We sell hand saws to home workshops and want a mitre saw box to go with our frame saw: a base that supports the work and guides the saw for straight, mitred and bevelled cuts.
Buyers make picture frames and fit skirting and cove.

1. Work: up to 65 mm wide, 50 mm high and 2.4 m long, supported over at least 450 mm. Sawdust must not lift it off its supports.
2. Mitre: any angle to 45° each side, with repeatable settings for square cuts and for frames of four, five, six and eight sides.
3. Bevel: any angle to 45° each way, with repeatable settings at 0, 22.5 and 45°. Mitre and bevel must work together.
4. Repeatable settings must return within 0.25°.
5. No tools to change an angle. The mitre is released with one hand, with at most 40 N; a 100 N grip there must do no damage.
6. Our saw has two round 12 mm guide posts, 327 ±1 mm apart along the blade. Each stands 15 mm off the blade's plane, the front one to the left, the rear one to the right. Grip each over at least 18 mm.
7. Our work clamp needs an upright M10 thread 20 mm behind the fence face, on either side. Our length stop needs an M8 thread facing forward at either end.
8. Loads: 200 N down on the work support; 50 N sideways at the front guide, at table height, without the mitre moving.
9. It is held to a bench with ordinary clamps, which need 25 mm of bare edge. Dry, dusty workshop.
10. Without the saw it fits a shelf space 700 mm long, 500 mm deep and 190 mm high, and weighs at most 5 kg.
11. 20,000 a year, at a works cost of 25 euros or less, tooling spread over five years.
12. The maker is a light-metal foundry with three-axis milling. Assembly is by hand, with no fitting or selecting of shims.

---

**What the saw and the user do to it**

The side push sets the mitre lock. The front post stands 232 mm from the pivot, so 50 N makes 50 × 0.232 = 11.6 N m. I add an abuse case: someone leans on the front guide with 200 N, which makes 46 N m at the pivot.

At 45° of mitre and 45° of bevel, the blade crosses the fence face along a line that moves 1.41 mm sideways for each millimetre of height. The fence must open at least that fast.

**Turning the saw under the work**

| Choice | Taken | Rejected, and why |
|---|---|---|
| What turns | An arm under a fixed table, with a guide at each end | A turntable for the work: 1.2 m of overhanging skirting would sweep 0.85 m at 45° |
| Pivot | On the line of the fence face | Mid-table, 38 mm forward: at 45° the cut would cross the fence 38 mm to one side, so each fence half would start that much farther out |
| Bevel | Each guide rolls about a line at table height | Rolling the whole arm about that line: its top corner would rise from 30 to about 6 mm below the table top, into the casting above |
| Mitre hold | Sprung tooth plus a clamping lever | Tooth alone: see below |
| Table | Pressure die casting, 3 mm walls | Sand casting with 5 mm walls: two-thirds more metal per wall, against both the mass and the cost limit |

The end plates stand 221 mm in front of the pivot and 84 mm behind. With the sockets 10.8 mm beyond each plate, the posts are 326.6 mm apart. At full swing the nearest screw head on the rear end plate still passes about 4 mm behind the table.

The table is 500 mm long and 77 mm deep in front of the fence. The fence is 58 mm high and opens from 15.5 mm off centre near its foot to 96 mm at the top, where the blade needs 82 mm. Milled lands stand 1.5 mm proud; slanting grooves between them, and tapered pockets in the fence, collect dust.

**A pivot without shimming**

A 15.95 mm journal, cast with the table, runs in a 16 mm composite bush. Two disc springs press the arm against a PTFE washer. Together they have 0.7 mm of compression when fitted, which absorbs casting and milling scatter, so nobody selects a shim. I estimate 470 N of preload and 1.4 N m of drag.

The 200 N lean gives 46,000 N mm / 384 mm³ = 120 MPa at the journal's root, where the core is 7 mm wide. The 1 mm fillet there lifts the peak about 1.7 times, to some 200 MPa; the alloy yields at about 160 MPa. The fillet or the journal must grow.

**Finding the angle, then holding it**

A tooth on a rocking lever enters notches under the table's rim at 0, 22.5, 30, 36 and 45°. The spring is compressed 12 mm at 4.8 N/mm, or 58 N. With levers of 34 and 50.5 mm it puts 39 N on the tooth. Squeezing the pad takes 20 to 24 N at its middle.

The flanks lean 24° so that the tooth does not wedge. The price is that the side push puts 106 N on the tooth, and the flanks turn that into 46 N against the spring. The tooth alone therefore relies on friction.

So a two-armed lock lever, threaded on a bolt, clamps the arm to a slotted steel plate, 65 mm from the pivot. At 2 N m, with a factor of 0.25 for the hub's broad face, I estimate a pull of 1,300 N. With friction of 0.15, the arm's face alone holds 1,300 × 0.15 × 0.065 = 12.7 N m; the bolt head's face can double that. The same lever holds angles between notches. Within 0.7° of a notch, though, the tooth drives the arm towards it with up to 39 N / tan 24° × 0.11 m = 9.6 N m. With the side push that exceeds 12.7 N m, so the latch needs a catch to hold the tooth out. Wherever the lock lever's thread draws tight, one of its arms points forwards or sideways, within reach. It turns 15 mm above the board and 1.4 mm below the squeezed latch lever.

**Rolling the guides without lifting them**

Each holder is a U with a 100 mm round rim, lying in a milled half-round seat with 0.08 mm of radial clearance. A curved rib on the arm's end plate runs in a groove in the holder's back and keeps it down. A sprung cone enters tapered slots in the rim at the five bevel settings. Pulled out and turned a quarter, it stays out for other angles.

A wing screw through the holder pushes on the end plate and forces the rim against the cradle's lip. At 1.5 N m an M5 screw gives 1.5 / (0.2 × 0.005) = 1,500 N. Acting at 25 and 46 mm radius, that holds 1,500 × 0.15 × 0.071 = 16 N m.

At one end of the roll the screw bears near the plate's top corner. That half of the plate is therefore 3 mm thicker, and the lip is solid at its ends.

**Pieces for a foundry at 20,000 a year**

The cost limit favours castings that arrive with their notches, scales and bosses, and cuts only where a fit needs them.

| Piece | Material | Process and what it asks |
|---|---|---|
| Table | Aluminium A380 | Die cast, painted; open underside, draft, stock on milled faces |
| Swing arm | Aluminium A380 | Die cast, painted; pockets open below, a slide at each end |
| Cradles, front and rear | Aluminium A380 | Die cast, painted; pulled along the roll axis, seat and lip milled |
| Guide holders, 2 | Zinc | Die cast, tumbled; slots and scale in the die, rim milled, socket reamed |
| Latch lever | Zinc | Die cast, painted; tooth drafted along the pull |
| Lock lever | Zinc | Die cast, tumbled; drafted along the bolt, thread tapped |
| Lock plate | Steel DC01 | Pierced and blanked; flat, with wide webs |
| Plungers, 2 | Steel 23MnB4 | Cold headed, thread rolled; steps along one axis |
| Springs | Spring steel | Coiled with closed ends |
| Star and wing knobs | PA6-GF30 | Moulded over a stock insert or bolt |
| Board | MDF faced with oak-pattern foil | Routed and drilled |
| Labels | PET film | Cut with round corners |

The board gives clamps their bare edge without a longer casting. The screws, nuts, washers, pins, bush and disc springs are bought in standard sizes.

**Building it from the arm outwards**

1. Press the bush into the arm; add latch spring, lever and pin.
2. Fit each cradle with its spring, plunger, cross pin, nut and knob.
3. Turn a set screw into each holder, hang it on its rib, set the cradle on two pegs, drive four screws from behind and turn in the wing screw.
4. Lay the lock plate on the arm; add bolt, washer and lock lever, turned clear of the pivot and the plate's screw holes.
5. Fit thrust washer and arm to the journal, then shim ring, disc springs, washer and pivot screw. Screw up the lock plate.
6. Screw on the board from below, then stick on the labels.

**Verdicts and weak spots**

| Need | Verdict |
|---|---|
| Work size, support | Met: 77 mm deep, fence 58 mm, length 500 mm |
| Dust | To be tested, also in the notches and pivot |
| Mitre 45° | Met: stops at 46° each side |
| Bevel 45°, also with the mitre | Met only at nominal size: the stops are at 45°, so casting scatter can cut the roll short, and the holders' steps must run farther. The fence clears the blade with both at 45° |
| Return within 0.25° | To be tested: tooth play is about 0.1° before casting error; bevel estimated at 0.17° |
| Release, 40 N | Met: after 2 N m the lock lever, pushed 60 mm from the bolt, takes 2 N m / 0.06 m = 33 N. A wing nut of 33 mm span would take 61 N on each wing. The latch takes 24 N at the pad's middle, 29 N at its inner end |
| 100 N grip | To be tested; the latch lever works out at about 83 MPa. On one arm of the lock lever it makes 6 N m, three times the 2 N m above, which bends the arm to about 70 MPa and pulls the lock bolt with 3 × 1,300 = 3,900 N. With the twist that would bring a class 4.6 bolt to its yield, so it is class 8.8 |
| No tools | Met: levers, knobs and wing screws turn by hand |
| Posts | Met at nominal size: 326.6 mm apart, which leaves 0.6 mm for casting scatter, still to be checked against the die's tolerances; gripped over 20 mm |
| Clamp and stop threads | Met: M10 20 mm behind the fence face, M8 facing forward, one of each per side |
| 200 N on table | To be tested |
| 50 N sideways | To be tested: 12.7 N m against 11.6, with the lock lever tight; not shown close to a notch until the latch has its catch |
| Bench clamping | Met: at least 28 mm bare, apart from 100 mm in front that carries the warning label |
| Shelf space | Met: 600 × 421 × 165 mm with the arm square |
| 5 kg | About 4.3 kg, to be weighed |
| 25 euros | Not costed; pieces and tooling must be priced before release |
| No fitting or selecting of shims | Met: every saw gets the same 1 mm ring |

These weak spots stay open:

- The base must be clamped; loose, it tips at an estimated 30 N on the front guide. The warning label, still blank in the model, must read "Clamp the base to the bench before fitting the saw".
- The journal's root may yield under the 200 N lean until its fillet or the journal grows.
- The thickened end plates may be porous inside, and their strength needs testing on castings.
- The two roll axes line up only as well as the die's two slides. If the first castings bind the saw, the end plates and their pegs must be milled.
- Scatter in the pressed bush may take pivot play to about 0.12 mm, which the mitre's return test must include.
- Fence squareness rests on milling it and the lands in one set-up.

design.py (build123d, millimetres) builds the pieces and their assembly, and ends with product, the parts list, where each made piece names the folder of its shop programs. Its other words: bodies: what moves as one, the first standing still; joins: how the copies of a body hold; joints: a tree, each at 0 in the pose drawn; after: joints that move first; holds_by: the pair that keeps a setting, or hand, or load; flexible: thin and springy; stops: copies that meet at the end of a range; springs: their two ends; order: each copy with the way it comes from, and how far; show: about six seconds of the product at work; comes_out: pulls right out; carries: the load of its use; yearly: how many are made in a year; spec: the ratings, loads, sizes and flows of such a product. Part 1 of 2:

FILE: design.py
"""Base of a compound hand mitre saw: table, swing arm and two tilting holders for the saw's guide posts."""
import math
from functools import cache

from build123d import *


# Castings. Table, arm and lever have their origin on the pivot, level with the table top.
WALL, DRAFT, CORE_DRAFT = 3, 1.5, 2
STOCK = 0.5  # on milled faces
TICK_W, TICK_DEPTH, MITRE_TICKS, BEVEL_TICKS = 0.6, 0.4, (3.5, 5, 6.5), (3, 4.5)  # from short to long
TICK_DRAFT = 10  # on the quadrant's ticks, marks and label recess

# Board and labels
BOARD_L, BOARD_W, BOARD_T, BOARD_Y, BOARD_CORNER, BOARD_EDGE = 600, 175, 15, -37, 6, 1
BOARD_HOLE, BOARD_CBORE, BOARD_CBORE_DEPTH = 5.5, 12, 5.5
FILM = 0.2
TYPE_LABEL, TYPE_LABEL_Y, RECESS_DEPTH = (63, 26, 5), -58, 0.5
WARNING_LABEL, WARNING_AT = (100, 29, 1), (-150, -108)

# Table
TABLE_L, TABLE_D, TABLE_H, SPLAY = 500, 77, 92, 10
TOP_T = 4
WING_X = 18  # where a wing's 45 degree edge meets the fence
LAND_H, LAND_INSET, DUST_GAP = 1.5, 0.5, 2.5
GROOVES, GROOVE_X, GROOVE_W, GROOVE_PITCH, GROOVE_Y, GROOVE_END = 8, 33, 11, 25.6, (-68, -12), 241
FENCE_H, FENCE_TOP_T, FENCE_TIP, FENCE_SHOULDER = 58, 4.5, 15, 96
FENCE_T = 6
FENCE_NOTCH_X, FENCE_NOTCH = 129, (9.5, 22.5, 9)  # floor, mouth, depth
POCKETS, POCKET_X, POCKET_PITCH, POCKET_Z, POCKET_W = 6, 52, 35, 8, (6.5, 25.5)
TOWER_X, TOWER_Y, TOWER_R, TOWER_W = 159, 20, 9, 25
TOWER_THREAD = 15  # M10, for the work clamp
SOCKET_X, SOCKET_Z, SOCKET_R, SOCKET_FACE = 238, -13, 7.5, -81  # M8, for the length stop
SOCKET_L = 9
APRON_Z, APRON_STEP = -28, (101, -18)
ARCH = [(233, -TABLE_H), (227, -60), (157, APRON_Z)]
END_ARCH_W, FOOT_PAD, PAD_INSET, FOOT_THREAD = 62, 22, 7.5, 12
QUADRANT_Z, QUADRANT_R, RIM_R, RIM_Z, DISC_R = -6, 96, 112, -18.5, 32
RIM_T = 4
SHELF_W, SHELF_Y, SHELF_T = 60, 34, 4  # stiffens the disc and takes the gate
NOTCHES, NOTCH = (-45, -36, -30, -22.5, 0, 22.5, 30, 36, 45), (6.5, 3, 4)  # mouth, roof, depth: too steep for the tooth to wedge
RIB_T, RIB_Z, RIB_X, CENTRE_RIB_Z = 4, -26, (110, 190), -22
SPREAD = (TABLE_H - LAND_H) * math.tan(math.radians(SPLAY))
FEET = [(side * (TABLE_L / 2 + SPREAD - PAD_INSET), y) for side in (-1, 1) for y in (-TABLE_D - SPREAD + PAD_INSET, FENCE_T + SPREAD - PAD_INSET)]

# Swing arm; it points along -Y
MITRE = 45
ARM_W, ARM_TOP, ARM_BOTTOM, ARM_FRONT, ARM_REAR = 43, -30, -53, -221, 84
PLATE_T, PLATE_TOP_T, CRADLE_W = 5, 4, 106
FRONT_VEE, REAR_VEE = [(22, 0), (21.5, -10), (6, -20)], [(29, 0), (8, -20)]
PLATE_SCREWS = [(side * x, y) for side in (-1, 1) for x, y in ((48, -26), (34, -46))]
PLATE_HOLE_R, PLATE_HOLE_DRAFT = 2.25, 3
PEGS, PEG_D, PEG_H, PEG_HOLE = [(-47, -46.5), (47, -46.5)], 5, 3, 5.1  # they locate a cradle on its plate
POINTER_Y, POINTER_L, POINTER_W, POINTER_H = -118.5, 9, 8, 11
TRACK_R, TRACK_H, TRACK_ARC = (41, 46.7), 4, 170  # the curved rib that keeps a holder in its cradle
LEDGE_H = 2  # thickens the plate where the wing screw bears
BACKING_T, BACKING_RAMP = 3, 6  # on the plate's inner face, it takes the wing screw's thrust to the cradle screws
HUB_BAY, LOCK_BAY, POST_BAY, SPRING_BAY = (32, -32), (-32, -98), (-98, -148), (-172, -216)  # each braced by two crossed ribs
BAYS, BRACE_T, BRACE_Z = [(ARM_REAR - PLATE_T, HUB_BAY[0]), HUB_BAY, LOCK_BAY, POST_BAY, SPRING_BAY], 2.4, -49

# Pivot: the arm's bush turns on a journal under the table. Disc springs hold it on a PTFE washer with 470 N; it drags with about 1.4 N m.
THRUST_Z, THRUST_R, JOURNAL_D, JOURNAL_FILLET, PIVOT_THREAD = -28, 18, 15.95, 1, 20
BUSH, HUB_R, LAND_R = (18, 16, 20), 12.5, (14, 19)
THRUST_WASHER, SHIM, PIVOT_WASHER = (38, 18.2, 1.5), (22, 16.06, 1), (30, 10.5, 2.5)
DISC_SPRING, DISC_FITTED = (31.5, 16.3, 0.8), 1.5  # 1.85 high when free
LAND_Z, HUB_BOTTOM = THRUST_Z - THRUST_WASHER[2], ARM_TOP - BUSH[2]
JOURNAL_END = HUB_BOTTOM - SHIM[2] - 2 * DISC_FITTED

# Mitre lock: a two-armed lever under the arm clamps it to a slotted plate with 1300 N, which holds about 25 N m. The slot's ends stop the swing.
SWING, LOCK_R = 46, -sum(LOCK_BAY) / 2
LOCK_PLATE_W, LOCK_PLATE_T, LOCK_SLOT_W, LOCK_PLATE_ARC, LOCK_PLATE_HOLE = 20, THRUST_Z - LAND_Z, 7.5, 72, 5.5
LOCK_BOSS_R, LOCK_PAD, LOCK_HOLE, LOCK_WASHER = 6.5, 18, 6.6, (12, 6.4, 1.6)
LOCK_LEVER, LOCK_LEVER_Z, LOCK_LEVER_THREAD = (136, 10, 4), (17.4, 22.4), 15  # its arms pass under the squeezed latch lever
SEAT_R, SEAT_THREAD, SEAT_CORE = 5, 10, 20  # M5, for the lock plate; the cored hole runs on past the thread
NECK, NECK_L, LOCK_BOLT_L, LOCK_THREAD = 6, 4, 40, 18  # DIN 603 M6
LOCK_SLOT_ARC = SWING + math.degrees(math.atan(NECK / 2 / (LOCK_R - NECK / 2)))

LEVER_Z, LEVER_T, LEVER_W, LEVER_CRANK = -60, 6, 14, -202
PAD_X, PAD_W, PAD_END = 42, 20, -274
LEVER_TAPER = (-180, -168)  # under the spring the lever is as wide as its pad; it narrows where the flanges take over
PIN_Y, PIN_Z, PIN_D, PIN_L, PIN_SEAT, LEVER_HOLE = -160, -57, 4, 24, 3.97, 4.1
FLANGE_T, FLANGE_BACK, FLANGE_AHEAD, EYE_R, LUG, LUG_X = 3.6, 24, 45, 5, (4.4, 12), 9.05
TOOTH_L, TOOTH_H, POST_DRAFT, LATCH_ANGLE = 5, 3.1, 0.5, 4.8
WINDOW_Y, WINDOW_W, WINDOW_L, WINDOW_R = -108, 6.75, 11, 1.5  # milled, to guide the tooth's post
SPRING_Y, SPRING_WELL, SPIGOT_D, SPIGOT_H, SPIGOT_FILLET = sum(SPRING_BAY) / 2, 13.5, 6.4, 4, 1
LATCH_SPRING = {"wire": 1.4, "outer": 11, "active_coils": 9, "free_length": 39, "fitted_length": ARM_TOP - WALL - LEVER_Z}

# Holders and cradles: origin on the tilt axis, Y up, Z outward from the arm's end plate
HOLDER_R, HOLDER_HUB_R, HOLDER_RIM_T, HOLDER_T, EAR_H, BEVEL = 50, 41.5, 10, 21, 37.5, 45
GAP_W, FLOOR_Y, KERF_W, KERF_DEPTH = 51, -12, 9, 3.5
GROOVE_R, GROOVE_DEPTH, HOLLOW_R, EJECTOR_D, EJECTOR_ANGLE = (40.5, 47), 5, 37.5, 4.5, 128
BOSS_X, BOSS_Y, BOSS_D, BOSS_H = 15, -20, 9.5, 3.5
SCALE_ZERO, SCALE_R, SCALE_ARC, SCALE_DEPTH = -32, 35.5, (-80, 24), 0.5
POST_D, POST_DEPTH, POST_LEAD = 12, 21, 0.5  # H7 socket for a 12 mm guide post
INDEX_R, INDEX_SLOT, INDEX_DEPTH, INDEX_TAPER, INDEX_ANGLES = 47, (4.6, 9), 3.5, 15, (-45, -22.5, 0, 22.5, 45)
PLAY, SEAT_PLAY = 0.3, 0.08  # of a holder: behind it until the wing screw takes it up, and round its rim
RIM_STOCK = 0.6  # at the foot of the drafted rim and seat
CRADLE_T, LIP_R, LIP_Z = 19.5, 42.2, HOLDER_RIM_T + PLAY
CRADLE_WALL, CRADLE_THREAD, SCREW_BOSS = 2.5, 10.5, (8, 10)
LIP_CORE_ARC = (7.5, 78)  # the lip is solid at its ends, where a tilted holder presses hardest
NOSE_W, NOSE_H, NOSE_R, NOSE_END, SLOT_W, SLOT_DEPTH = 14, 10, 4.5, 31.5, 3.2, 4.5
REST_Y, REST_T, REST_W, REST_STEP = -48, 6, 21, 1.5
REST_END = ARM_FRONT - PAD_END + 1

# Bevel index: a spring seats the plunger's cone in a tapered slot of the rim
PLUNGER_BORE, PLUNGER_BORE_END, STEM_HOLE, PULL = 7.5, 25, 5.1, 5
TIP_L, COLLAR_Z, COLLAR_D, COLLAR_T, GUIDE_D = 2.8, 11, 7.42, 2, 5.8
STEM_D, STEM_PITCH, STEM_END, STEM_THREAD, CROSS_PIN_D, CROSS_PIN_L, CROSS_PIN_Z = 5, 0.8, 46, 11, 2, 10, 28.8
PLUNGER_SPRING = {"wire": 0.6, "outer": 7.2, "active_coils": 6, "free_length": 22, "fitted_length": PLUNGER_BORE_END - COLLAR_Z - COLLAR_T}
NUT_Z, NUT_T = 36.5, 2.5
KNOB_D, KNOB_T, KNOB_HUB_D, KNOB_HUB_L, LOBES = 30, 8, 14, 11, 6
INSERT_D, INSERT_L = 6, 8

# Bevel clamp: the wing screw is threaded in the holder; its tip bears on the plate's ledge and presses the rim on the cradle's lip
WING_SPAN, WING_H, WING_T, WING_HUB_D, WING_HUB_L, WING_TURN = 24, 15.5, 3.6, 12, 9, 56
WING_BOLT, WING_COVER, WING_THREAD, WING_BORE, WING_BOSS_R = (5, 25, 8, 3.5), 2, 12, 5.8, 5.2

UP = (Align.CENTER, Align.CENTER, Align.MIN)
DOWN = (Align.CENTER, Align.CENTER, Align.MAX)
FLIP = Rot(180, 0, 0)


def lean(height, angle=DRAFT):
    return height * math.tan(math.radians(angle))


def polar(r, angle):
    """The point at radius r, angle from -Y toward +X."""
    return r * math.sin(math.radians(angle)), -r * math.cos(math.radians(angle))


def both_sides(points):
    return [*points, *((-x, y) for x, y in reversed(points))]


def area(x0, x1, y0, y1, mode=Mode.ADD):
    return Polygon((x0, y0), (x1, y0), (x1, y1), (x0, y1), align=None, mode=mode)


def arc_band(r0, r1, start, end):
    """A sector of a ring, between two angles as for polar."""
    with BuildSketch() as band:
        with Locations(Rot(0, 0, start - 90)):
            Circle(r1, arc_size=end - start, align=None)
            Circle(r0, mode=Mode.SUBTRACT)
    return band.sketch


def drilled(d, depth, thread=0, thread_depth=0):
    """A blind hole from z = 0 down, with the drill's point, and a thread or reamed seat at its mouth."""
    with BuildPart() as hole:
        Cylinder(d / 2, depth, align=DOWN)
        with Locations((0, 0, -depth)):
            Cone(0, d / 2, 0.3 * d, align=DOWN)
        if thread:
            Cylinder(thread / 2, thread_depth, align=DOWN)
    return hole.part


def pockets(sketch, depth, angle):
    """The room of a core for each face of a sketch: drafted, with a round at its floor."""
    rooms = []
    for face in sketch.faces():
        with BuildPart() as room:
            extrude(face, depth, dir=(0, 0, 1))
            draft(room.faces().filter_by(Plane.XY, reverse=True), Plane.XY, angle)
            fillet(room.edges().group_by(Axis.Z)[-1], 0.5)
        rooms.append(room.part)
    return rooms


def make_board():
    with BuildPart() as board:
        with BuildSketch(), Locations((0, BOARD_Y)):
            RectangleRounded(BOARD_L, BOARD_W, BOARD_CORNER)
        extrude(amount=BOARD_T)
        chamfer(board.edges().group_by(Axis.Z)[-1], BOARD_EDGE)
        with Locations(*FEET):
            Cylinder(BOARD_HOLE / 2, BOARD_T, align=UP, mode=Mode.SUBTRACT)
            Cylinder(BOARD_CBORE / 2, BOARD_CBORE_DEPTH, align=UP, mode=Mode.SUBTRACT)
    return board.part


def make_label(size):
    with BuildPart() as label:
        with BuildSketch():
            RectangleRounded(*size)
        extrude(amount=FILM)
    return label.part


def wing_plan(back, grow):
    with BuildSketch() as plan:
        Polygon((WING_X - back, back), (WING_X + TABLE_D, -TABLE_D), (TABLE_L / 2, -TABLE_D), (TABLE_L / 2, back), align=None)
        offset(amount=grow, kind=Kind.INTERSECTION)
    return plan.sketch


def wing_block(inset=0, top=-LAND_H):
    """The right wing, solid down to the feet."""
    with BuildPart() as block:
        with BuildSketch(Plane.XY.offset(-TABLE_H)):
            add(wing_plan(FENCE_T, SPREAD - inset))
        extrude(amount=TABLE_H + top, taper=SPLAY)
        corners = [e for e in block.edges() if -TABLE_H + 1 < e.center().Z < top - 1]
        fillet([e for e in corners if e.center().Y < 0 or e.center().X < WING_X], 2 if inset else 3)
        if inset:
            fillet(block.edges().group_by(Axis.Z)[-1], 1.5)
    return block.part


def centre_block(bottom, inset=0):
    """The quadrant in front of the fence and the disc behind it, solid down to bottom."""
    top, rim, knee = QUADRANT_Z - inset, RIM_R - (RIM_T if inset else 0), RIM_Z - inset / 4
    with BuildPart() as block:
        with BuildSketch(Plane.XZ):
            Polygon((0, top), (inset / 3 - QUADRANT_R, top), (-rim, knee), (-rim - lean(knee - bottom, CORE_DRAFT), bottom), (0, bottom), align=None)
        revolve(axis=Axis.Z, revolution_arc=180)
        with BuildSketch(Plane.XZ):
            Polygon((0, top), (0, bottom), (DISC_R - inset + lean(top - bottom, CORE_DRAFT), bottom), (DISC_R - inset, top), align=None)
        revolve(axis=Axis.Z, revolution_arc=180)
    return block.part


def shelf():
    with BuildPart() as flange:
        with BuildSketch(Plane.XY.offset(APRON_Z)):
            Polygon(*both_sides([(SHELF_W / 2 + 10, FENCE_T), (SHELF_W / 2, SHELF_Y)]), align=None)
        extrude(amount=SHELF_T, taper=0.6)
    return flange.part


def tower_block(inset=0):
    """The boss behind the right fence, solid down to the feet."""
    front, back, top, bottom = FENCE_TOP_T - 1, TOWER_Y + TOWER_R, FENCE_H - inset, -TABLE_H
    with BuildPart() as block:
        with BuildSketch(Plane.XY.offset(bottom)) as plan:
            with Locations((TOWER_X, 0)):
                Polygon(*both_sides([(TOWER_W / 2 - inset, front + inset / 2), (TOWER_R - 0.5 - inset, back - inset)]), align=None)
            fillet(plan.vertices().group_by(Axis.Y)[-1], TOWER_R - 0.5 - inset)
            offset(amount=lean(top - bottom, 1.3), kind=Kind.INTERSECTION)
        extrude(amount=top - bottom, taper=1.3)
    return block.part


def socket_boss(y0, y1, height):
    """A round-ended boss about the right length-stop socket, from y0 to y1; its flanks spread over height, up or down."""
    with BuildPart() as boss:
        with BuildSketch(Plane.XZ.offset(-y1)), Locations((SOCKET_X, SOCKET_Z)):
            Circle(SOCKET_R)
            Polygon(*both_sides([(SOCKET_R, 0), (SOCKET_R + lean(abs(height), 4), height)])[:: 1 if height > 0 else -1], align=None)
        extrude(amount=y1 - y0)
        with BuildSketch(Plane.YZ):
            slant = lean(height, 3)
            Polygon((y0 + abs(slant), SOCKET_Z - height), (y1 - abs(slant), SOCKET_Z - height), (y1, SOCKET_Z + height), (y0, SOCKET_Z + height), align=None)
        extrude(amount=TABLE_L, mode=Mode.INTERSECT)
    return boss.part


def table_room():
    """The hollow under the table, with its ribs and bosses left standing."""
    with BuildPart() as room:
        add(wing_block(WALL, -TOP_T))
        add(centre_block(-TABLE_H, WALL))
        split(bisect_by=Plane.YZ)
        for places, bottom in ((RIB_X, RIB_Z), ([0], CENTRE_RIB_Z)):  # the lock bolt and the tooth pass under the centre rib
            with BuildSketch(Plane.XY.offset(-TOP_T)), Locations(*[(x, 0) for x in places]):
                Rectangle(RIB_T, 2 * RIM_R + 10)
            extrude(amount=bottom + TOP_T, taper=DRAFT, mode=Mode.SUBTRACT)
        with BuildSketch(Plane.XY.offset(-TOP_T)), Locations(Rot(0, 0, LOCK_PLATE_ARC)):
            Rectangle(RIB_T, RIB_X[0] / math.sin(math.radians(LOCK_PLATE_ARC)), align=(Align.CENTER, Align.MAX))
        extrude(amount=RIB_Z + TOP_T, taper=DRAFT, mode=Mode.SUBTRACT)
        with BuildSketch(Plane.XY.offset(-TOP_T)):  # screw pads in the legs
            for (x, y), way in zip(FEET[2:], (-1, 1)):
                with Locations((x + 4, y + 4 * way)):
                    RectangleRounded(FOOT_PAD, FOOT_PAD, 6)
        extrude(amount=TOP_T - TABLE_H, taper=DRAFT, mode=Mode.SUBTRACT)
        add(socket_boss(SOCKET_FACE, SOCKET_FACE + SOCKET_L, 10), mode=Mode.SUBTRACT)
        mirror(about=Plane.YZ)
    return room.part


SEATS = [polar(LOCK_R, side * LOCK_PLATE_ARC) for side in (-1, 1)]


def table_bosses():
    """Journal, thrust ring and the two seats of the lock plate, as cast."""
    top, face, end, r = QUADRANT_Z - WALL / 2, THRUST_Z - STOCK, JOURNAL_END - STOCK, JOURNAL_D / 2 + 0.3
    with BuildPart() as bosses:
        with BuildSketch(Plane.XZ):
            Polygon((0, end), (r, end), (r + lean(top - end, 0.8), top), (0, top), align=None)
            Polygon((THRUST_R - WALL, face), (THRUST_R, face), (THRUST_R + 1, top), (THRUST_R - WALL - 1, top), align=None)
        revolve(axis=Axis.Z)
        with Locations(*[(x, y, face) for x, y in SEATS]):
            Cone(SEAT_R, SEAT_R + lean(-LAND_H - face), -LAND_H - face - 1, align=UP)
    return bosses.part


def fence():
    """The right half of the fence as cast, with its tapered pockets."""
    floor, mouth, depth = FENCE_NOTCH
    with BuildPart() as half:
        with BuildSketch(Plane.XZ.offset(-FENCE_T)) as outline:
            Polygon((FENCE_TIP, QUADRANT_Z), (TABLE_L / 2, QUADRANT_Z), (TABLE_L / 2, -LAND_H), (TABLE_L / 2 - lean(FENCE_H), FENCE_H),
                    (FENCE_SHOULDER, FENCE_H), (FENCE_TIP + 0.5, 2), align=None)
            with Locations((FENCE_NOTCH_X, FENCE_H)):
                Polygon(*both_sides([(floor / 2, -depth), (mouth / 2, 0)]), align=None, mode=Mode.SUBTRACT)
            fillet([v for v in outline.vertices() if v.Y > 0], 2.5)
        extrude(amount=2 * FENCE_T)
        with BuildSketch(Plane.YZ):
            Polygon((-1.1, QUADRANT_Z), (FENCE_T, QUADRANT_Z), (FENCE_T, -LAND_H), (FENCE_TOP_T, FENCE_H), (-0.3, FENCE_H), align=None)
        extrude(amount=TABLE_L, mode=Mode.INTERSECT)
        with BuildSketch(Plane((0, 1, POCKET_Z), x_dir=(1, 0, 0), z_dir=(0, -1, lean(1, 1)))):
            with Locations(*[(POCKET_X + k * POCKET_PITCH, 0) for k in range(POCKETS)]):
                Polygon(*both_sides([(POCKET_W[0] / 2, 0), (POCKET_W[1] / 2, FENCE_H - POCKET_Z + 0.5)]), align=None)
        extrude(amount=FENCE_T, mode=Mode.SUBTRACT)
    return half.part


def wing():
    """The right wing with its legs, lands, fence and bosses, before it is hollowed."""
    with BuildPart() as part:
        add([wing_block(), tower_block()])
        with BuildSketch(Plane.XZ):
            Polygon(*both_sides(ARCH), align=None)
        extrude(amount=RIM_R, both=True, mode=Mode.SUBTRACT)
        with BuildSketch(Plane.XZ.offset(TABLE_D - 20)) as step:
            x, z = APRON_STEP
            Polygon((0, APRON_Z - 1), (x + 8, APRON_Z - 1), (x + 8, APRON_Z), (x + 1, APRON_Z), (x, z), (0, z), align=None)
            fillet(step.vertices().sort_by_distance((x + 1, APRON_Z, 0))[0], 5)
        extrude(amount=TABLE_D, mode=Mode.SUBTRACT)
        with BuildSketch(Plane.YZ), Locations(((FENCE_T - TABLE_D) / 2, 0)):
            Polygon(*both_sides([(END_ARCH_W / 2, -TABLE_H), (END_ARCH_W / 2 - 6, ARCH[1][1])]), align=None)
        extrude(amount=TABLE_L, mode=Mode.SUBTRACT)
        with BuildSketch(Plane.XY.offset(-LAND_H)) as lands:
            add(wing_plan(LAND_INSET - DUST_GAP, -LAND_INSET))
            fillet(lands.vertices(), 3)
        extrude(amount=LAND_H + STOCK, taper=SPLAY)
        with BuildSketch(Plane.XY.offset(STOCK)):
            with Locations(*[(GROOVE_X + k * GROOVE_PITCH, 0) for k in range(GROOVES)]):
                Polygon((0, 0), (TABLE_D, -TABLE_D), (TABLE_D + GROOVE_W, -TABLE_D), (GROOVE_W, 0), align=None)
            area(0, GROOVE_END, *GROOVE_Y, mode=Mode.INTERSECT)
        extrude(amount=-LAND_H - STOCK, taper=SPLAY, mode=Mode.SUBTRACT)
        add([fence(), socket_boss(SOCKET_FACE - 0.5, SOCKET_FACE + 6, -17)])
    return part.part

def tower_room():
    with BuildPart() as room:
        add(tower_block(WALL))
        with BuildSketch(Plane.XY.offset(FENCE_H)), Locations((TOWER_X, TOWER_Y + 4)):
            Rectangle(2 * TOWER_W, 23)
        extrude(amount=-TOWER_THREAD, taper=3, mode=Mode.SUBTRACT)
        with Locations((TOWER_X, TOWER_Y, FENCE_H)):
            Cone(4, 3.5, TOWER_THREAD, align=DOWN)
        mirror(about=Plane.YZ)
    return room.part

def scale_tick(length):
    """A tick on the quadrant's slope, pointing along -Y."""
    drop, middle = (QUADRANT_Z - RIM_Z) / (RIM_R - QUADRANT_R), 0.7 + length / 2
    with BuildPart() as tick:
        for z in (-TICK_DEPTH, TICK_DEPTH):
            with BuildSketch(Plane((0, middle - RIM_R, RIM_Z + middle * drop + z), x_dir=(1, 0, 0), z_dir=(0, -drop, 1))):
                Rectangle(TICK_W + 2 * lean(z, TICK_DRAFT), math.hypot(length, length * drop) + 2 * lean(z, TICK_DRAFT))
        loft(ruled=True)
    return tick.part


@cache
def table_casting():
    mouth, roof, depth = NOTCH
    with BuildPart() as notch:
        with BuildSketch(Plane.XZ.offset(RIM_R - RIM_T - 1)):
            Polygon(*both_sides([(mouth / 2, APRON_Z), (roof / 2, APRON_Z + depth)]), align=None)
        extrude(amount=RIM_T + 2)
    with BuildPart() as table:
        add(wing())
        mirror(about=Plane.YZ)
        add([centre_block(APRON_Z), shelf()])
        add(table_room(), mode=Mode.SUBTRACT)
        add(tower_room(), mode=Mode.SUBTRACT)
        add(table_bosses())
        add([Rot(0, 0, angle) * notch.part for angle in NOTCHES], mode=Mode.SUBTRACT)
        ticks = [scale_tick(length) for length in MITRE_TICKS]
        add([Rot(0, 0, angle) * ticks[(angle % 5 == 0) + (angle % 10 == 0)] for angle in range(-MITRE, MITRE + 1)], mode=Mode.SUBTRACT)
        with BuildSketch(Plane.XY.offset(QUADRANT_Z)):
            with Locations((0, TYPE_LABEL_Y)):
                RectangleRounded(TYPE_LABEL[0] + 2, TYPE_LABEL[1] + 2, TYPE_LABEL[2] + 1)
            with Locations((0, 6 - QUADRANT_R), (0, DISC_R - 6)):  # marks of the square cut
                Rectangle(1, 9)
        extrude(amount=-RECESS_DEPTH, taper=TICK_DRAFT, mode=Mode.SUBTRACT)
        extrude(table.faces().group_by(Axis.Z)[0], STOCK)  # on the feet
        with Locations((0, 0, JOURNAL_END - STOCK)):  # cored leads
            Cone(4, 3.15, QUADRANT_Z - TOP_T - 2 - JOURNAL_END, align=UP, mode=Mode.SUBTRACT)
        with Locations(*[(x, y, THRUST_Z - STOCK) for x, y in SEATS]):
            Cone(2.05, 1.5, SEAT_CORE, align=UP, mode=Mode.SUBTRACT)
        with Locations(*[(x, y, -TABLE_H - STOCK) for x, y in FEET]):
            Cone(1.9, 1.5, FOOT_THREAD, align=UP, mode=Mode.SUBTRACT)
    return table.part


def make_table():
    with BuildPart() as table:
        add(table_casting())
        Box(2 * TABLE_L, RIM_R, FENCE_H + 1, align=(Align.CENTER, Align.MAX, Align.MIN), mode=Mode.SUBTRACT)  # lands and fence face
        split(bisect_by=Plane.XY.offset(-TABLE_H))  # feet
        with BuildSketch(Plane.XZ) as journal:  # journal and thrust face
            r = JOURNAL_D / 2
            Polygon((r, THRUST_Z), (r, JOURNAL_END), (0, JOURNAL_END), (0, JOURNAL_END - 1), (THRUST_R + 2, JOURNAL_END - 1), (THRUST_R + 2, THRUST_Z), align=None)
            fillet(journal.vertices().sort_by_distance((r, THRUST_Z, 0))[0], JOURNAL_FILLET)
            chamfer(journal.vertices().sort_by_distance((r, JOURNAL_END, 0))[0], 0.3)
        revolve(axis=Axis.Z, mode=Mode.SUBTRACT)
        with Locations(*[(x, y, THRUST_Z) for x, y in SEATS]):
            Cylinder(SEAT_R + 1, 1, align=DOWN, mode=Mode.SUBTRACT)
        add(Pos(0, 0, JOURNAL_END) * FLIP * drilled(8.5, PIVOT_THREAD + 3, 10, PIVOT_THREAD), mode=Mode.SUBTRACT)
        add([Pos(x, y, THRUST_Z) * FLIP * drilled(4.2, SEAT_THREAD + 2.5, 5, SEAT_THREAD) for x, y in SEATS], mode=Mode.SUBTRACT)
        add([Pos(x, y, -TABLE_H) * FLIP * drilled(4.2, FOOT_THREAD + 2.5, 5, FOOT_THREAD) for x, y in FEET], mode=Mode.SUBTRACT)
        with Locations(*[(side * TOWER_X, TOWER_Y, FENCE_H) for side in (-1, 1)]):
            Cylinder(5, TOWER_THREAD + 1, align=DOWN, mode=Mode.SUBTRACT)
        with Locations(*[(side * SOCKET_X, SOCKET_FACE + SOCKET_L / 2, SOCKET_Z) for side in (-1, 1)]):
            Cylinder(4, SOCKET_L + 2, rotation=(90, 0, 0), mode=Mode.SUBTRACT)
    return table.part


def make_lock_plate():
    with BuildPart() as plate:
        with BuildSketch():
            add(arc_band(LOCK_R - LOCK_PLATE_W / 2, LOCK_R + LOCK_PLATE_W / 2, -LOCK_PLATE_ARC, LOCK_PLATE_ARC))
            with Locations(*SEATS):
                Circle(LOCK_PLATE_W / 2)
                Circle(LOCK_PLATE_HOLE / 2, mode=Mode.SUBTRACT)
            slot = arc_band(LOCK_R - LOCK_SLOT_W / 2, LOCK_R + LOCK_SLOT_W / 2, -LOCK_SLOT_ARC, LOCK_SLOT_ARC)
            add(slot.face().fillet_2d(LOCK_PLATE_T / 2, slot.vertices()), mode=Mode.SUBTRACT)
        extrude(amount=LOCK_PLATE_T)
    return plate.part


FRONT = Location((0, ARM_FRONT, 0), (90, 0, 0))
REAR = Rot(0, 0, 180) * Location((0, -ARM_REAR, 0), (90, 0, 0))


def plate_t(x):
    """An end plate's thickness at its lower edge."""
    return PLATE_T + BACKING_T * (x > 0)


def plate_holes():
    """The cored holes for the cradle screws."""
    with BuildPart() as holes:
        for x, y in PLATE_SCREWS:
            with Locations((x, y)):
                Cone(PLATE_HOLE_R, PLATE_HOLE_R + lean(plate_t(x), PLATE_HOLE_DRAFT), plate_t(x), align=DOWN)
    return holes.solids()


def backing():
    """It leans like the plate's inner face, and runs out at the top edge."""
    knee = PLATE_TOP_T + BACKING_T + (PLATE_T - PLATE_TOP_T) * BACKING_RAMP / -ARM_BOTTOM
    with BuildPart() as pad:
        with BuildSketch(Plane.YZ):
            Polygon((ARM_BOTTOM, -PLATE_T - BACKING_T), (-BACKING_RAMP, -knee), (0, -PLATE_TOP_T), (0, 0), (ARM_BOTTOM, 0), align=None)
        extrude(amount=CRADLE_W)
        split(bisect_by=Plane((0, ARM_BOTTOM, 0), z_dir=(1, -lean(1, CORE_DRAFT), 0)))
    return pad.part


def end_plate(vee):
    """A plate at the arm's end, in a cradle's coordinates. The wing screw's side has the narrow vee at both ends."""
    edge = [(CRADLE_W / 2, ARM_BOTTOM), (CRADLE_W / 2 - lean(-ARM_BOTTOM, 0.8), 0)]
    with BuildPart() as plate:
        with BuildSketch(Plane.XY.offset(TRACK_H)) as outline:
            Polygon(*edge, *FRONT_VEE, *[(-x, y) for x, y in reversed(edge + vee)], align=None)
            fillet([v for v in outline.vertices() if v.Y > ARM_BOTTOM + 1], 2)
        extrude(amount=-PLATE_T - BACKING_T - TRACK_H)
        with BuildPart(mode=Mode.INTERSECT):
            with BuildSketch(Plane.YZ):
                Polygon((ARM_BOTTOM, -PLATE_T), (0, -PLATE_TOP_T), (0, 0), (ARM_BOTTOM, 0), align=None)
            extrude(amount=CRADLE_W, both=True)
            add(backing())
            extrude(arc_band(*TRACK_R, -TRACK_ARC / 2, TRACK_ARC / 2), TRACK_H, taper=2 * CORE_DRAFT)
            with BuildSketch():
                add(arc_band(-FLOOR_Y, TRACK_R[0] + 1, -92, 92))
                area(-CRADLE_W, CRADLE_W, ARM_BOTTOM, ARM_TOP, mode=Mode.SUBTRACT)
            extrude(amount=LEDGE_H, taper=2 * CORE_DRAFT)
        with Locations(*PEGS):
            Cone(PEG_D / 2, PEG_D / 2 - 0.1, PEG_H, align=UP)
        add(plate_holes(), mode=Mode.SUBTRACT)
    return plate.part


def arm_block():
    with BuildPart() as block:
        with BuildSketch(Plane.XZ.offset(-ARM_REAR)):
            Polygon(*both_sides([(ARM_W / 2, ARM_BOTTOM), (ARM_W / 2 - lean(ARM_TOP - ARM_BOTTOM), ARM_TOP)]), align=None)
        extrude(amount=ARM_REAR - ARM_FRONT)
        fillet(block.edges().filter_by(Axis.Y).group_by(Axis.Z)[-1], 1)
    return block.part


def arm_room():
    """The channel under the arm: pockets between crossed ribs, round hub, lock boss and spring well."""
    ceiling, inside = ARM_TOP - WALL, ARM_W / 2 - WALL
    with BuildSketch() as cells:
        area(0.2 - inside, inside - 0.2, ARM_FRONT + PLATE_T + 0.2, ARM_REAR - PLATE_T - 0.2)
        for back, front in BAYS:
            with Locations((0, (back + front) / 2)):
                for side in (-1, 1):
                    Rectangle(math.hypot(2 * inside, back - front) + WALL, BRACE_T, side * math.degrees(math.atan2(back - front, 2 * inside)), mode=Mode.SUBTRACT)
        for side in (-1, 1):  # two ribs from cross to cross carry the lugs
            ends = [(side * x, y + (edge - y) * x / inside) for edge, y, way in ((POST_BAY[1], sum(POST_BAY) / 2, 1), (SPRING_BAY[0], SPRING_Y, -1))
                    for x in (LUG_X + way * LUG[0] / 2, LUG_X - way * LUG[0] / 2)]
            Polygon(*ends[::side], align=None, mode=Mode.SUBTRACT)
        for y, r in ((0, HUB_R), (-LOCK_R, LOCK_BOSS_R), (SPRING_Y, SPRING_WELL / 2 + BRACE_T)):
            with Locations((0, y)):
                Circle(r + 0.2, mode=Mode.SUBTRACT)
        fillet(cells.vertices(), 1.8)
        with Locations((0, SPRING_Y)):
            Circle(SPRING_WELL / 2)
    with BuildPart() as room:
        with BuildSketch(Plane.XY.offset(ARM_BOTTOM)) as plan:
            area(-inside, inside, ARM_FRONT + PLATE_T, ARM_REAR - PLATE_T)
            fillet(plan.vertices(), 1.5)
        extrude(amount=BRACE_Z - ARM_BOTTOM, taper=CORE_DRAFT)
        for y, r, bottom in ((0, HUB_R, HUB_BOTTOM), (-LOCK_R, LOCK_BOSS_R, ARM_BOTTOM)):
            with Locations((0, y, BRACE_Z)):
                Cone(r - lean(BRACE_Z - bottom), r, BRACE_Z - bottom, align=DOWN, mode=Mode.SUBTRACT)
        with Locations((0, 0, BRACE_Z)):
            add(pockets(cells, ceiling - BRACE_Z, CORE_DRAFT))
    return room.part


@cache
def arm_casting():
    with BuildPart() as arm:
        add(arm_block())
        add([FRONT * end_plate(FRONT_VEE), REAR * end_plate(REAR_VEE)])
        with BuildSketch(Plane.XY.offset(ARM_TOP)):  # lands for the thrust washer and the lock plate
            Circle(LAND_R[1])
            Circle(LAND_R[0], mode=Mode.SUBTRACT)
            with Locations((0, -LOCK_R)):
                Circle(LOCK_PAD / 2)
        extrude(amount=LAND_Z + STOCK - ARM_TOP)
        with BuildSketch(Plane.XY.offset(ARM_TOP)), Locations((0, POINTER_Y)):
            Rectangle(POINTER_W, POINTER_L)
        extrude(amount=POINTER_H, taper=CORE_DRAFT)
        chamfer(arm.edges(Select.LAST).filter_by(Axis.Y).group_by(Axis.Z)[-1], POINTER_W / 2 - 0.9)
        add(arm_room(), mode=Mode.SUBTRACT)
        with BuildSketch(Plane.XY.offset(BRACE_Z)), Locations((0, PIN_Y)), GridLocations(2 * LUG_X, 0, 2, 1):
            RectangleRounded(*LUG, 1)  # the lever's pin lies below the arm's edge, so that it can be backed and driven out
        extrude(amount=PIN_Z - EYE_R - BRACE_Z, taper=DRAFT)
        with BuildSketch(Plane.XY.offset(ARM_TOP + 1)):  # cored window, and the seat of the lock bolt's neck
            with Locations((0, WINDOW_Y)):
                RectangleRounded(WINDOW_W - STOCK, WINDOW_L - STOCK, WINDOW_R)
            with Locations((0, -LOCK_R)):
                RectangleRounded(NECK + 0.7, NECK + 0.7, 0.5)
        extrude(amount=-WALL - 1, taper=DRAFT, mode=Mode.SUBTRACT)
        with Locations((0, -LOCK_R, ARM_BOTTOM)):
            Cone(LOCK_HOLE / 2 + 0.3, LOCK_HOLE / 2 - 0.2, ARM_TOP - WALL - ARM_BOTTOM, align=UP, mode=Mode.SUBTRACT)
        with Locations((0, 0, HUB_BOTTOM)):
            Cone(BUSH[0] / 2 - 0.25, BUSH[0] / 2 - 0.95, BUSH[2], align=UP, mode=Mode.SUBTRACT)
    return arm.part


def make_arm():
    with BuildPart() as arm:
        add(arm_casting())
        with Locations((0, 0, LAND_Z)):
            Box(ARM_W, 2 * LOCK_R + LOCK_PAD + 2, 1, align=UP, mode=Mode.SUBTRACT)
            Cylinder(BUSH[0] / 2, LAND_Z - HUB_BOTTOM, align=DOWN, mode=Mode.SUBTRACT)
        with Locations((0, 0, ARM_TOP)):
            Cone(BUSH[0] / 2, BUSH[0] / 2 + 0.5, 0.5, align=DOWN, mode=Mode.SUBTRACT)
        with BuildSketch(Plane.XY.offset(ARM_TOP)), Locations((0, WINDOW_Y)):
            RectangleRounded(WINDOW_W, WINDOW_L, WINDOW_R)
        extrude(amount=-WALL, mode=Mode.SUBTRACT)
        with Locations((0, PIN_Y, PIN_Z)):
            Cylinder(PIN_SEAT / 2, PIN_L, rotation=(0, 90, 0), mode=Mode.SUBTRACT)
    return arm.part


@cache
def lever_casting():
    mouth, roof, depth = NOTCH
    half, wide = LEVER_W / 2, PAD_W / 2
    shank = [(wide, LEVER_CRANK), (wide, LEVER_TAPER[0]), (half, LEVER_TAPER[1])]
    nose = TOOTH_L - RIM_R + 2
    eye = PIN_Z + EYE_R - LEVER_Z
    with BuildPart() as flange:
        with BuildSketch(Plane.YZ) as side:
            Polygon((-FLANGE_BACK, 0), (FLANGE_AHEAD, 0), (FLANGE_AHEAD - 1, WALL), (EYE_R, eye), (-EYE_R, eye), align=None)
            fillet(side.vertices().group_by(Axis.Y)[-1], 4)
        extrude(amount=FLANGE_T / 2, both=True)
        draft(flange.faces().filter_by(Axis.X), Plane.XY, DRAFT)
    with BuildPart() as lever:
        with BuildSketch(Plane.XY.offset(LEVER_Z - LEVER_T)) as plan:
            Polygon(*both_sides([*shank, (half, nose)]), (PAD_X - wide, LEVER_CRANK - PAD_X), (PAD_X - wide, PAD_END),
                    (PAD_X + wide, PAD_END), (PAD_X + wide, LEVER_CRANK - PAD_X), align=None)
            fillet(plan.vertices(), 4)
        extrude(amount=LEVER_T, taper=CORE_DRAFT)
        with Locations((0, PIN_Y, LEVER_Z)), GridLocations(LEVER_W - FLANGE_T - 0.6, 0, 2, 1):
            add(flange.part)
        rise = APRON_Z - LEVER_Z
        with BuildSketch(Plane.XY.offset(LEVER_Z)), Locations((0, TOOTH_L / 2 - RIM_R)):  # post and tooth
            Rectangle(mouth + 2 * lean(rise, POST_DRAFT), TOOTH_L + 2 * lean(rise, POST_DRAFT))
        extrude(amount=rise + TOOTH_H, taper=POST_DRAFT)
        with BuildSketch(Plane.XZ.offset(RIM_R + 1)), Locations((0, APRON_Z)):
            area(-mouth, mouth, 0, depth)
            Polygon(*both_sides([(mouth / 2, 0), (roof / 2, depth)]), align=None, mode=Mode.SUBTRACT)
        extrude(amount=-TOOTH_L - 2, mode=Mode.SUBTRACT)
        with Locations((0, SPRING_Y, LEVER_Z)):
            Cone(SPIGOT_D / 2, SPIGOT_D / 2 - 0.5, SPIGOT_H, align=UP)
        fillet(lever.edges(Select.LAST).filter_by(GeomType.CIRCLE).sort_by(Axis.Z)[0], SPIGOT_FILLET)
    return lever.part


def make_lever():
    with BuildPart() as lever:
        add(lever_casting())
        with Locations((0, PIN_Y, PIN_Z)):
            Cylinder(LEVER_HOLE / 2, LEVER_W, rotation=(0, 90, 0), mode=Mode.SUBTRACT)
    return lever.part


def holder_block():
    with BuildPart() as block:
        Cone(HOLDER_R + RIM_STOCK, HOLDER_R + RIM_STOCK - lean(HOLDER_T, CORE_DRAFT), HOLDER_T, align=UP)
        with BuildSketch(Plane.XY.offset(HOLDER_T)) as gap:
            Polygon(*both_sides([(KERF_W / 2 - 1.5, FLOOR_Y - KERF_DEPTH), (KERF_W / 2 + 0.5, FLOOR_Y), (GAP_W / 2, FLOOR_Y), (GAP_W / 2, EAR_H),
                                 (HOLDER_R, EAR_H), (HOLDER_R, HOLDER_R + 2)]), align=None)
            fillet([v for v in gap.vertices() if abs(v.Y - FLOOR_Y) < 0.1 and abs(v.X) > KERF_W], 4)
            fillet([v for v in gap.vertices() if abs(v.X) < KERF_W or abs(v.Y - EAR_H) < 0.1 and abs(v.X) < GAP_W / 2 + 1], 1)
        extrude(amount=-HOLDER_T, taper=1, mode=Mode.SUBTRACT)
        with BuildSketch(Plane.XY.offset(HOLDER_T)):  # the step for the cradle's lip; its ends stop the tilt
            add(arc_band(HOLDER_HUB_R, HOLDER_R + 5, -90 - BEVEL, 90 + BEVEL))
        extrude(amount=HOLDER_RIM_T - HOLDER_T, taper=1, mode=Mode.SUBTRACT)
        fillet(block.edges().filter_by(GeomType.CIRCLE).filter_by_position(Axis.Z, HOLDER_RIM_T - 0.1, HOLDER_RIM_T + 0.1).group_by(SortBy.RADIUS)[0], 0.4)
    return block.part


SOCKET_PLACE = Location((-BOSS_X, FLOOR_Y, HOLDER_T / 2), (-90, 0, 0))

@cache
def holder_casting():
    inside = GAP_W / 2 + WALL - 0.5
    with BuildSketch() as hollows:
        Circle(HOLLOW_R)
        area(-inside, inside, FLOOR_Y - WALL, HOLDER_R, mode=Mode.SUBTRACT)
        area(-BOSS_X - POST_D / 2 - WALL, POST_D / 2 + WALL - BOSS_X, -HOLDER_R, 0, mode=Mode.SUBTRACT)
        area(-BOSS_X, BOSS_X, BOSS_Y + 1, 0, mode=Mode.SUBTRACT)
        area(BOSS_X - WING_BOSS_R, BOSS_X + WING_BOSS_R, BOSS_Y - WING_BOSS_R, 0, mode=Mode.SUBTRACT)
        fillet(hollows.vertices(), 1.5)
    with BuildPart() as holder:
        add(holder_block())
        with BuildSketch() as groove:
            Circle(GROOVE_R[1])
            Circle(GROOVE_R[0], mode=Mode.SUBTRACT)
            area(-inside, inside, 0, HOLDER_R, mode=Mode.SUBTRACT)
            area(-HOLDER_R, HOLDER_R, EAR_H - 2.5, HOLDER_R, mode=Mode.SUBTRACT)
            fillet(groove.vertices().filter_by_position(Axis.Y, 10, HOLDER_R), 1)
        extrude(amount=GROOVE_DEPTH, taper=2 * CORE_DRAFT, mode=Mode.SUBTRACT)
        with Locations(*[(*polar(sum(GROOVE_R) / 2, side * EJECTOR_ANGLE), GROOVE_DEPTH) for side in (-1, 1)]):
            Cylinder(EJECTOR_D / 2, TICK_DEPTH, align=DOWN)
        with BuildSketch():  # relief for the plate's ledge
            Circle(GROOVE_R[0] + 1)
            area(-HOLDER_R, HOLDER_R, EAR_H - 6, HOLDER_R, mode=Mode.SUBTRACT)
        extrude(amount=LEDGE_H + PLAY, taper=2 * CORE_DRAFT, mode=Mode.SUBTRACT)
        add(pockets(hollows, HOLDER_T - WALL, DRAFT), mode=Mode.SUBTRACT)
        with Locations((-BOSS_X, BOSS_Y, HOLDER_T)):
            Cone(BOSS_D / 2, BOSS_D / 2 - 0.2, BOSS_H, align=UP)
        with Locations((-BOSS_X, BOSS_Y, HOLDER_T + BOSS_H)):
            Cone(1.8, 2.05, BOSS_H + 4, align=DOWN, mode=Mode.SUBTRACT)
        with Locations((BOSS_X, BOSS_Y, HOLDER_T - WING_THREAD)):  # cored for the wing screw
            Cone(WING_BORE / 2 + 0.3, WING_BORE / 2, HOLDER_T - WING_THREAD, align=DOWN, mode=Mode.SUBTRACT)
            Cone(1.95, 1.6, WING_THREAD, align=UP, mode=Mode.SUBTRACT)
        with BuildSketch(Plane.XY.offset(HOLDER_RIM_T)):  # index slots
            with Locations(*[Rot(0, 0, angle) * Pos(0, -INDEX_R - 1) for angle in INDEX_ANGLES]):
                RectangleRounded(*INDEX_SLOT, 1.5)
        extrude(amount=-INDEX_DEPTH, taper=INDEX_TAPER, mode=Mode.SUBTRACT)
        with BuildSketch(Plane.XY.offset(HOLDER_T)):  # the sunk band of the scale
            add(arc_band(SCALE_R, HOLDER_HUB_R + 1, *SCALE_ARC))
        extrude(amount=-SCALE_DEPTH, mode=Mode.SUBTRACT)
        with BuildSketch(Plane.XY.offset(HOLDER_T - SCALE_DEPTH)):
            for angle in range(-BEVEL, BEVEL + 1, 5):
                with Locations(Rot(0, 0, SCALE_ZERO + angle) * Pos(0, 1 - HOLDER_HUB_R)):
                    Rectangle(TICK_W, BEVEL_TICKS[angle % 15 == 0], align=(Align.CENTER, Align.MIN))
        extrude(amount=-TICK_DEPTH, mode=Mode.SUBTRACT)
    return holder.part

def make_holder():
    with BuildPart() as holder:
        add(holder_casting())
        add(make_ring(2 * HOLDER_R + 4, 2 * HOLDER_R, HOLDER_RIM_T + STOCK), mode=Mode.SUBTRACT)  # the rim is machined bright
        add(SOCKET_PLACE * Pos(0, 0, 1) * drilled(POST_D - 0.2, POST_DEPTH + 1, POST_D, POST_DEPTH + 0.5), mode=Mode.SUBTRACT)
        add(SOCKET_PLACE * Cone(POST_D / 2, POST_D / 2 + 2 * POST_LEAD, 2 * POST_LEAD, mode=Mode.PRIVATE), mode=Mode.SUBTRACT)
        with Locations((-BOSS_X, BOSS_Y, HOLDER_T / 2), (BOSS_X, BOSS_Y, HOLDER_T - WING_THREAD)):
            Cylinder(2.5, HOLDER_T, align=UP, mode=Mode.SUBTRACT)
    return holder.part


def cradle_block():
    with BuildPart() as block:
        with BuildSketch() as outline:
            area(-CRADLE_W / 2, CRADLE_W / 2, ARM_BOTTOM, 0)
            fillet(outline.vertices(), 1.5)
        extrude(amount=CRADLE_T, taper=1.2)
    return block.part


@cache
def cradle_casting(front):
    seat, lip = HOLDER_R + SEAT_PLAY - RIM_STOCK / 2, LIP_Z - RIM_STOCK / 2
    with BuildSketch() as grooves:  # behind the lip
        add(arc_band(LIP_R + CRADLE_WALL, seat - 0.7, *LIP_CORE_ARC))
        mirror(about=Plane.YZ)
        fillet(grooves.vertices(), 1.5)
    with BuildSketch() as corners:
        area(CRADLE_WALL - CRADLE_W / 2, CRADLE_W / 2 - CRADLE_WALL, ARM_BOTTOM + CRADLE_WALL, PLATE_SCREWS[0][1] - SCREW_BOSS[1] / 2)
        Circle(HOLDER_R + CRADLE_WALL, mode=Mode.SUBTRACT)
        with Locations(*PLATE_SCREWS, *PEGS):
            Rectangle(*SCREW_BOSS, mode=Mode.SUBTRACT)
        fillet(corners.vertices(), 1.3)
    with BuildPart() as cradle:
        add(cradle_block())
        Cone(seat, seat - lean(lip, CORE_DRAFT), lip, align=UP, mode=Mode.SUBTRACT)
        with Locations((0, 0, lip)):
            Cone(LIP_R, LIP_R - lean(CRADLE_T - lip, CORE_DRAFT), CRADLE_T - lip, align=UP, mode=Mode.SUBTRACT)
            add(pockets(grooves, CRADLE_T - WALL - lip, 2 * CORE_DRAFT), mode=Mode.SUBTRACT)
        add(pockets(corners, CRADLE_T - WALL, 2.2), mode=Mode.SUBTRACT)
        with Locations(*PLATE_SCREWS):
            Cone(1.6, 1.2, CRADLE_THREAD + 2, align=UP, mode=Mode.SUBTRACT)
        with Locations(*PEGS):
            Cone(PEG_HOLE / 2 - 0.3, PEG_HOLE / 2 - 0.9, CRADLE_THREAD + 2, align=UP, mode=Mode.SUBTRACT)
        with BuildSketch(Plane.XY.offset(CRADLE_T)), Locations(Rot(0, 0, SCALE_ZERO) * Pos(0, -LIP_R - 4)):  # mark for the bevel scale
            Rectangle(1, 6)
        extrude(amount=-TICK_DEPTH, mode=Mode.SUBTRACT)
        with BuildSketch(Plane.XY.offset(CRADLE_T)) as nose:
            area(-NOSE_W / 2, NOSE_W / 2, -LIP_R - NOSE_H, -LIP_R)
            fillet(nose.vertices().group_by(Axis.Y)[-1], 1)
            fillet(nose.vertices().group_by(Axis.Y)[0], NOSE_R)
        extrude(amount=NOSE_END - CRADLE_T, taper=DRAFT)
        with BuildSketch(Plane.XY.offset(NOSE_END)), Locations((0, -INDEX_R)):
            Rectangle(SLOT_W, 2 * NOSE_H)
        extrude(amount=-SLOT_DEPTH, taper=CORE_DRAFT, mode=Mode.SUBTRACT)
        with Locations((0, -INDEX_R)):
            Cone(PLUNGER_BORE / 2 - 0.15, PLUNGER_BORE / 2 - 0.85, PLUNGER_BORE_END - STOCK, align=UP, mode=Mode.SUBTRACT)
        if front:
            with BuildSketch(Plane.XY.offset(CRADLE_T)), Locations((PAD_X, REST_Y)):  # thumb rest
                RectangleRounded(REST_W, REST_T, 1.5)
                with Locations((-REST_W / 2, REST_T / 2)):
                    Rectangle(2 * REST_STEP, 2 * REST_STEP, mode=Mode.SUBTRACT)
            extrude(amount=REST_END - CRADLE_T, taper=1)
            with BuildSketch(Plane.XZ):
                area(-CRADLE_W, CRADLE_W, -1, NOSE_END + 1)
                with Locations((PAD_X, REST_END)):
                    RectangleRounded(REST_W, REST_END, 4.5, align=(Align.CENTER, Align.MAX))
            extrude(amount=CRADLE_W, both=True, mode=Mode.INTERSECT)
    return cradle.part


def make_cradle(front):
    with BuildPart() as cradle:
        add(cradle_casting(front))
        Cylinder(HOLDER_R + SEAT_PLAY, LIP_Z, align=UP, mode=Mode.SUBTRACT)  # seat and lip
        add([Pos(x, y) * FLIP * drilled(3.3, CRADLE_THREAD + 2.5, 4, CRADLE_THREAD) for x, y in PLATE_SCREWS], mode=Mode.SUBTRACT)
        add([Pos(x, y) * FLIP * drilled(PEG_HOLE, PEG_H + 1) for x, y in PEGS], mode=Mode.SUBTRACT)
        with Locations((0, -INDEX_R)):
            Cylinder(PLUNGER_BORE / 2, PLUNGER_BORE_END, align=UP, mode=Mode.SUBTRACT)
            Cylinder(STEM_HOLE / 2, NOSE_END, align=UP, mode=Mode.SUBTRACT)
    return cradle.part


def plunger_profile(thread_d=STEM_D):
    """Radius and height, from the tip to the threaded end."""
    tip, collar, shoulder, thread = LIP_Z - TIP_L, COLLAR_Z + COLLAR_T, PLUNGER_BORE_END - PULL, STEM_END - STEM_THREAD
    small, large = (INDEX_SLOT[0] / 2 + lean(z - LIP_Z, INDEX_TAPER) for z in (tip + 0.3, COLLAR_Z))
    return [(0, tip), (small - 0.3, tip), (small, tip + 0.3), (large, COLLAR_Z), (COLLAR_D / 2, COLLAR_Z),
            (COLLAR_D / 2, collar), (GUIDE_D / 2, collar), (GUIDE_D / 2, shoulder), (STEM_D / 2, shoulder), (STEM_D / 2, thread - 0.5),
            (thread_d / 2, thread), (thread_d / 2, STEM_END - 0.4), (STEM_D / 2 - 0.5, STEM_END), (0, STEM_END)]


def make_plunger():
    with BuildPart() as plunger:
        with BuildSketch(Plane.XZ):
            Polygon(*plunger_profile(), align=None)
        revolve(axis=Axis.Z)
        with Locations((0, 0, CROSS_PIN_Z)):
            Cylinder(CROSS_PIN_D / 2, 2 * STEM_D, rotation=(90, 0, 0), mode=Mode.SUBTRACT)
    return plunger.part


def make_star_knob():
    top = KNOB_HUB_L + KNOB_T
    with BuildPart() as knob:
        with BuildSketch(Plane.XZ) as section:
            Polygon((0, KNOB_HUB_L), (KNOB_D / 2, KNOB_HUB_L), (KNOB_D / 2 - 0.3, top), (KNOB_D / 2 - 4, top), (KNOB_D / 2 - 7, top - 0.8), (0, top - 1), align=None)
            fillet(section.vertices().sort_by_distance((KNOB_D / 2, top, 0))[0], 2.5)
        revolve(axis=Axis.Z)
        with Locations((0, 0, KNOB_HUB_L)), PolarLocations(KNOB_D / 2 + 6.5, LOBES, 180 / LOBES):  # finger scallops
            Cone(8, 8.4, KNOB_T, align=UP, mode=Mode.SUBTRACT)
        with BuildSketch(Plane.XZ):
            Polygon((KNOB_HUB_D / 2, KNOB_HUB_L), (KNOB_D / 2 - 4, KNOB_HUB_L), (KNOB_D / 2 - 4.2, top - 4), (KNOB_HUB_D / 2 + 0.2, top - 4), align=None)
        revolve(axis=Axis.Z, mode=Mode.SUBTRACT)
        Cone(KNOB_HUB_D / 2 - 0.3, KNOB_HUB_D / 2, KNOB_HUB_L, align=UP)
        Cylinder(INSERT_D / 2, INSERT_L, align=UP, mode=Mode.SUBTRACT)
        with Locations((0, 0, INSERT_L)):
            Cone(STEM_D / 2 - 0.4, STEM_D / 2 - 0.6, top - 4 - INSERT_L, align=UP, mode=Mode.SUBTRACT)
    return knob.part


def wing_knob_solid():
    r, tip = WING_HUB_D / 2, WING_SPAN / 2
    with BuildPart() as knob:
        with BuildSketch(Plane.XZ) as wings:
            Polygon(*both_sides([(r - 1, 3.5), (tip - 1, 5.5), (tip, WING_H), (r + 1.5, WING_H), (r - 2, WING_HUB_L - 1)]), align=None)
            fillet([v for v in wings.vertices() if abs(v.X) > r], 2.5)
        extrude(amount=WING_T / 2, both=True)
        fillet(knob.edges().group_by(Axis.Y)[0] + knob.edges().group_by(Axis.Y)[-1], 0.9)
        with BuildSketch(Plane.XZ):
            Polygon((0, 0), (r - 0.5, 0), (r, 0.5), (r, WING_HUB_L - 1), (r - 0.8, WING_HUB_L - 0.3), (0, WING_HUB_L), align=None)
        revolve(axis=Axis.Z)
    return knob.part


def make_wing_knob():
    with BuildPart() as knob:
        add(wing_knob_solid())
        add(Pos(0, 0, WING_COVER) * make_hex_bolt(*WING_BOLT), mode=Mode.SUBTRACT)
    return knob.part


def make_ring(outer, inner, length, align=UP):
    """Springs, washers and the knob's insert."""
    with BuildPart() as ring:
        Cylinder(outer / 2, length, align=align)
        Cylinder(inner / 2, length, align=align, mode=Mode.SUBTRACT)
    return ring.part


def make_spring(spring):
    return make_ring(spring["outer"], spring["outer"] - 2 * spring["wire"], spring["fitted_length"])


def make_pan_screw(d, length, head, height):
    with BuildPart() as screw:
        Cylinder(head / 2, height, align=UP)
        fillet(screw.edges().sort_by(Axis.Z)[-1], 0.55 * height)
        Cylinder(d / 2, length, align=DOWN)
        chamfer(screw.edges().sort_by(Axis.Z)[0], 0.12 * d)
        with Locations((0, 0, height)), PolarLocations(0, 2, angular_range=180):  # cross recess
            Box(d, 0.22 * d, 0.6 * height, align=DOWN, mode=Mode.SUBTRACT)
    return screw.part


def make_hex_bolt(d, length, flats, height):
    with BuildPart() as bolt:
        with BuildSketch():
            RegularPolygon(flats / 2, 6, major_radius=False)
        extrude(amount=height)
        Cylinder(d / 2, length, align=DOWN)
        chamfer(bolt.edges().sort_by(Axis.Z)[0], 0.6)
    return bolt.part


def make_set_screw():
    with BuildPart() as screw:
        Cylinder(2.5, 8, align=DOWN)
        chamfer(screw.edges().sort_by(Axis.Z)[0], 0.5)
        with BuildSketch():
            RegularPolygon(1.25, 6, major_radius=False)
        extrude(amount=-2, mode=Mode.SUBTRACT)
    return screw.part


def make_nut():
    with BuildPart() as nut:
        with BuildSketch():
            RegularPolygon(4, 6, major_radius=False)
            Circle(STEM_D / 2, mode=Mode.SUBTRACT)
        extrude(amount=NUT_T)
    return nut.part
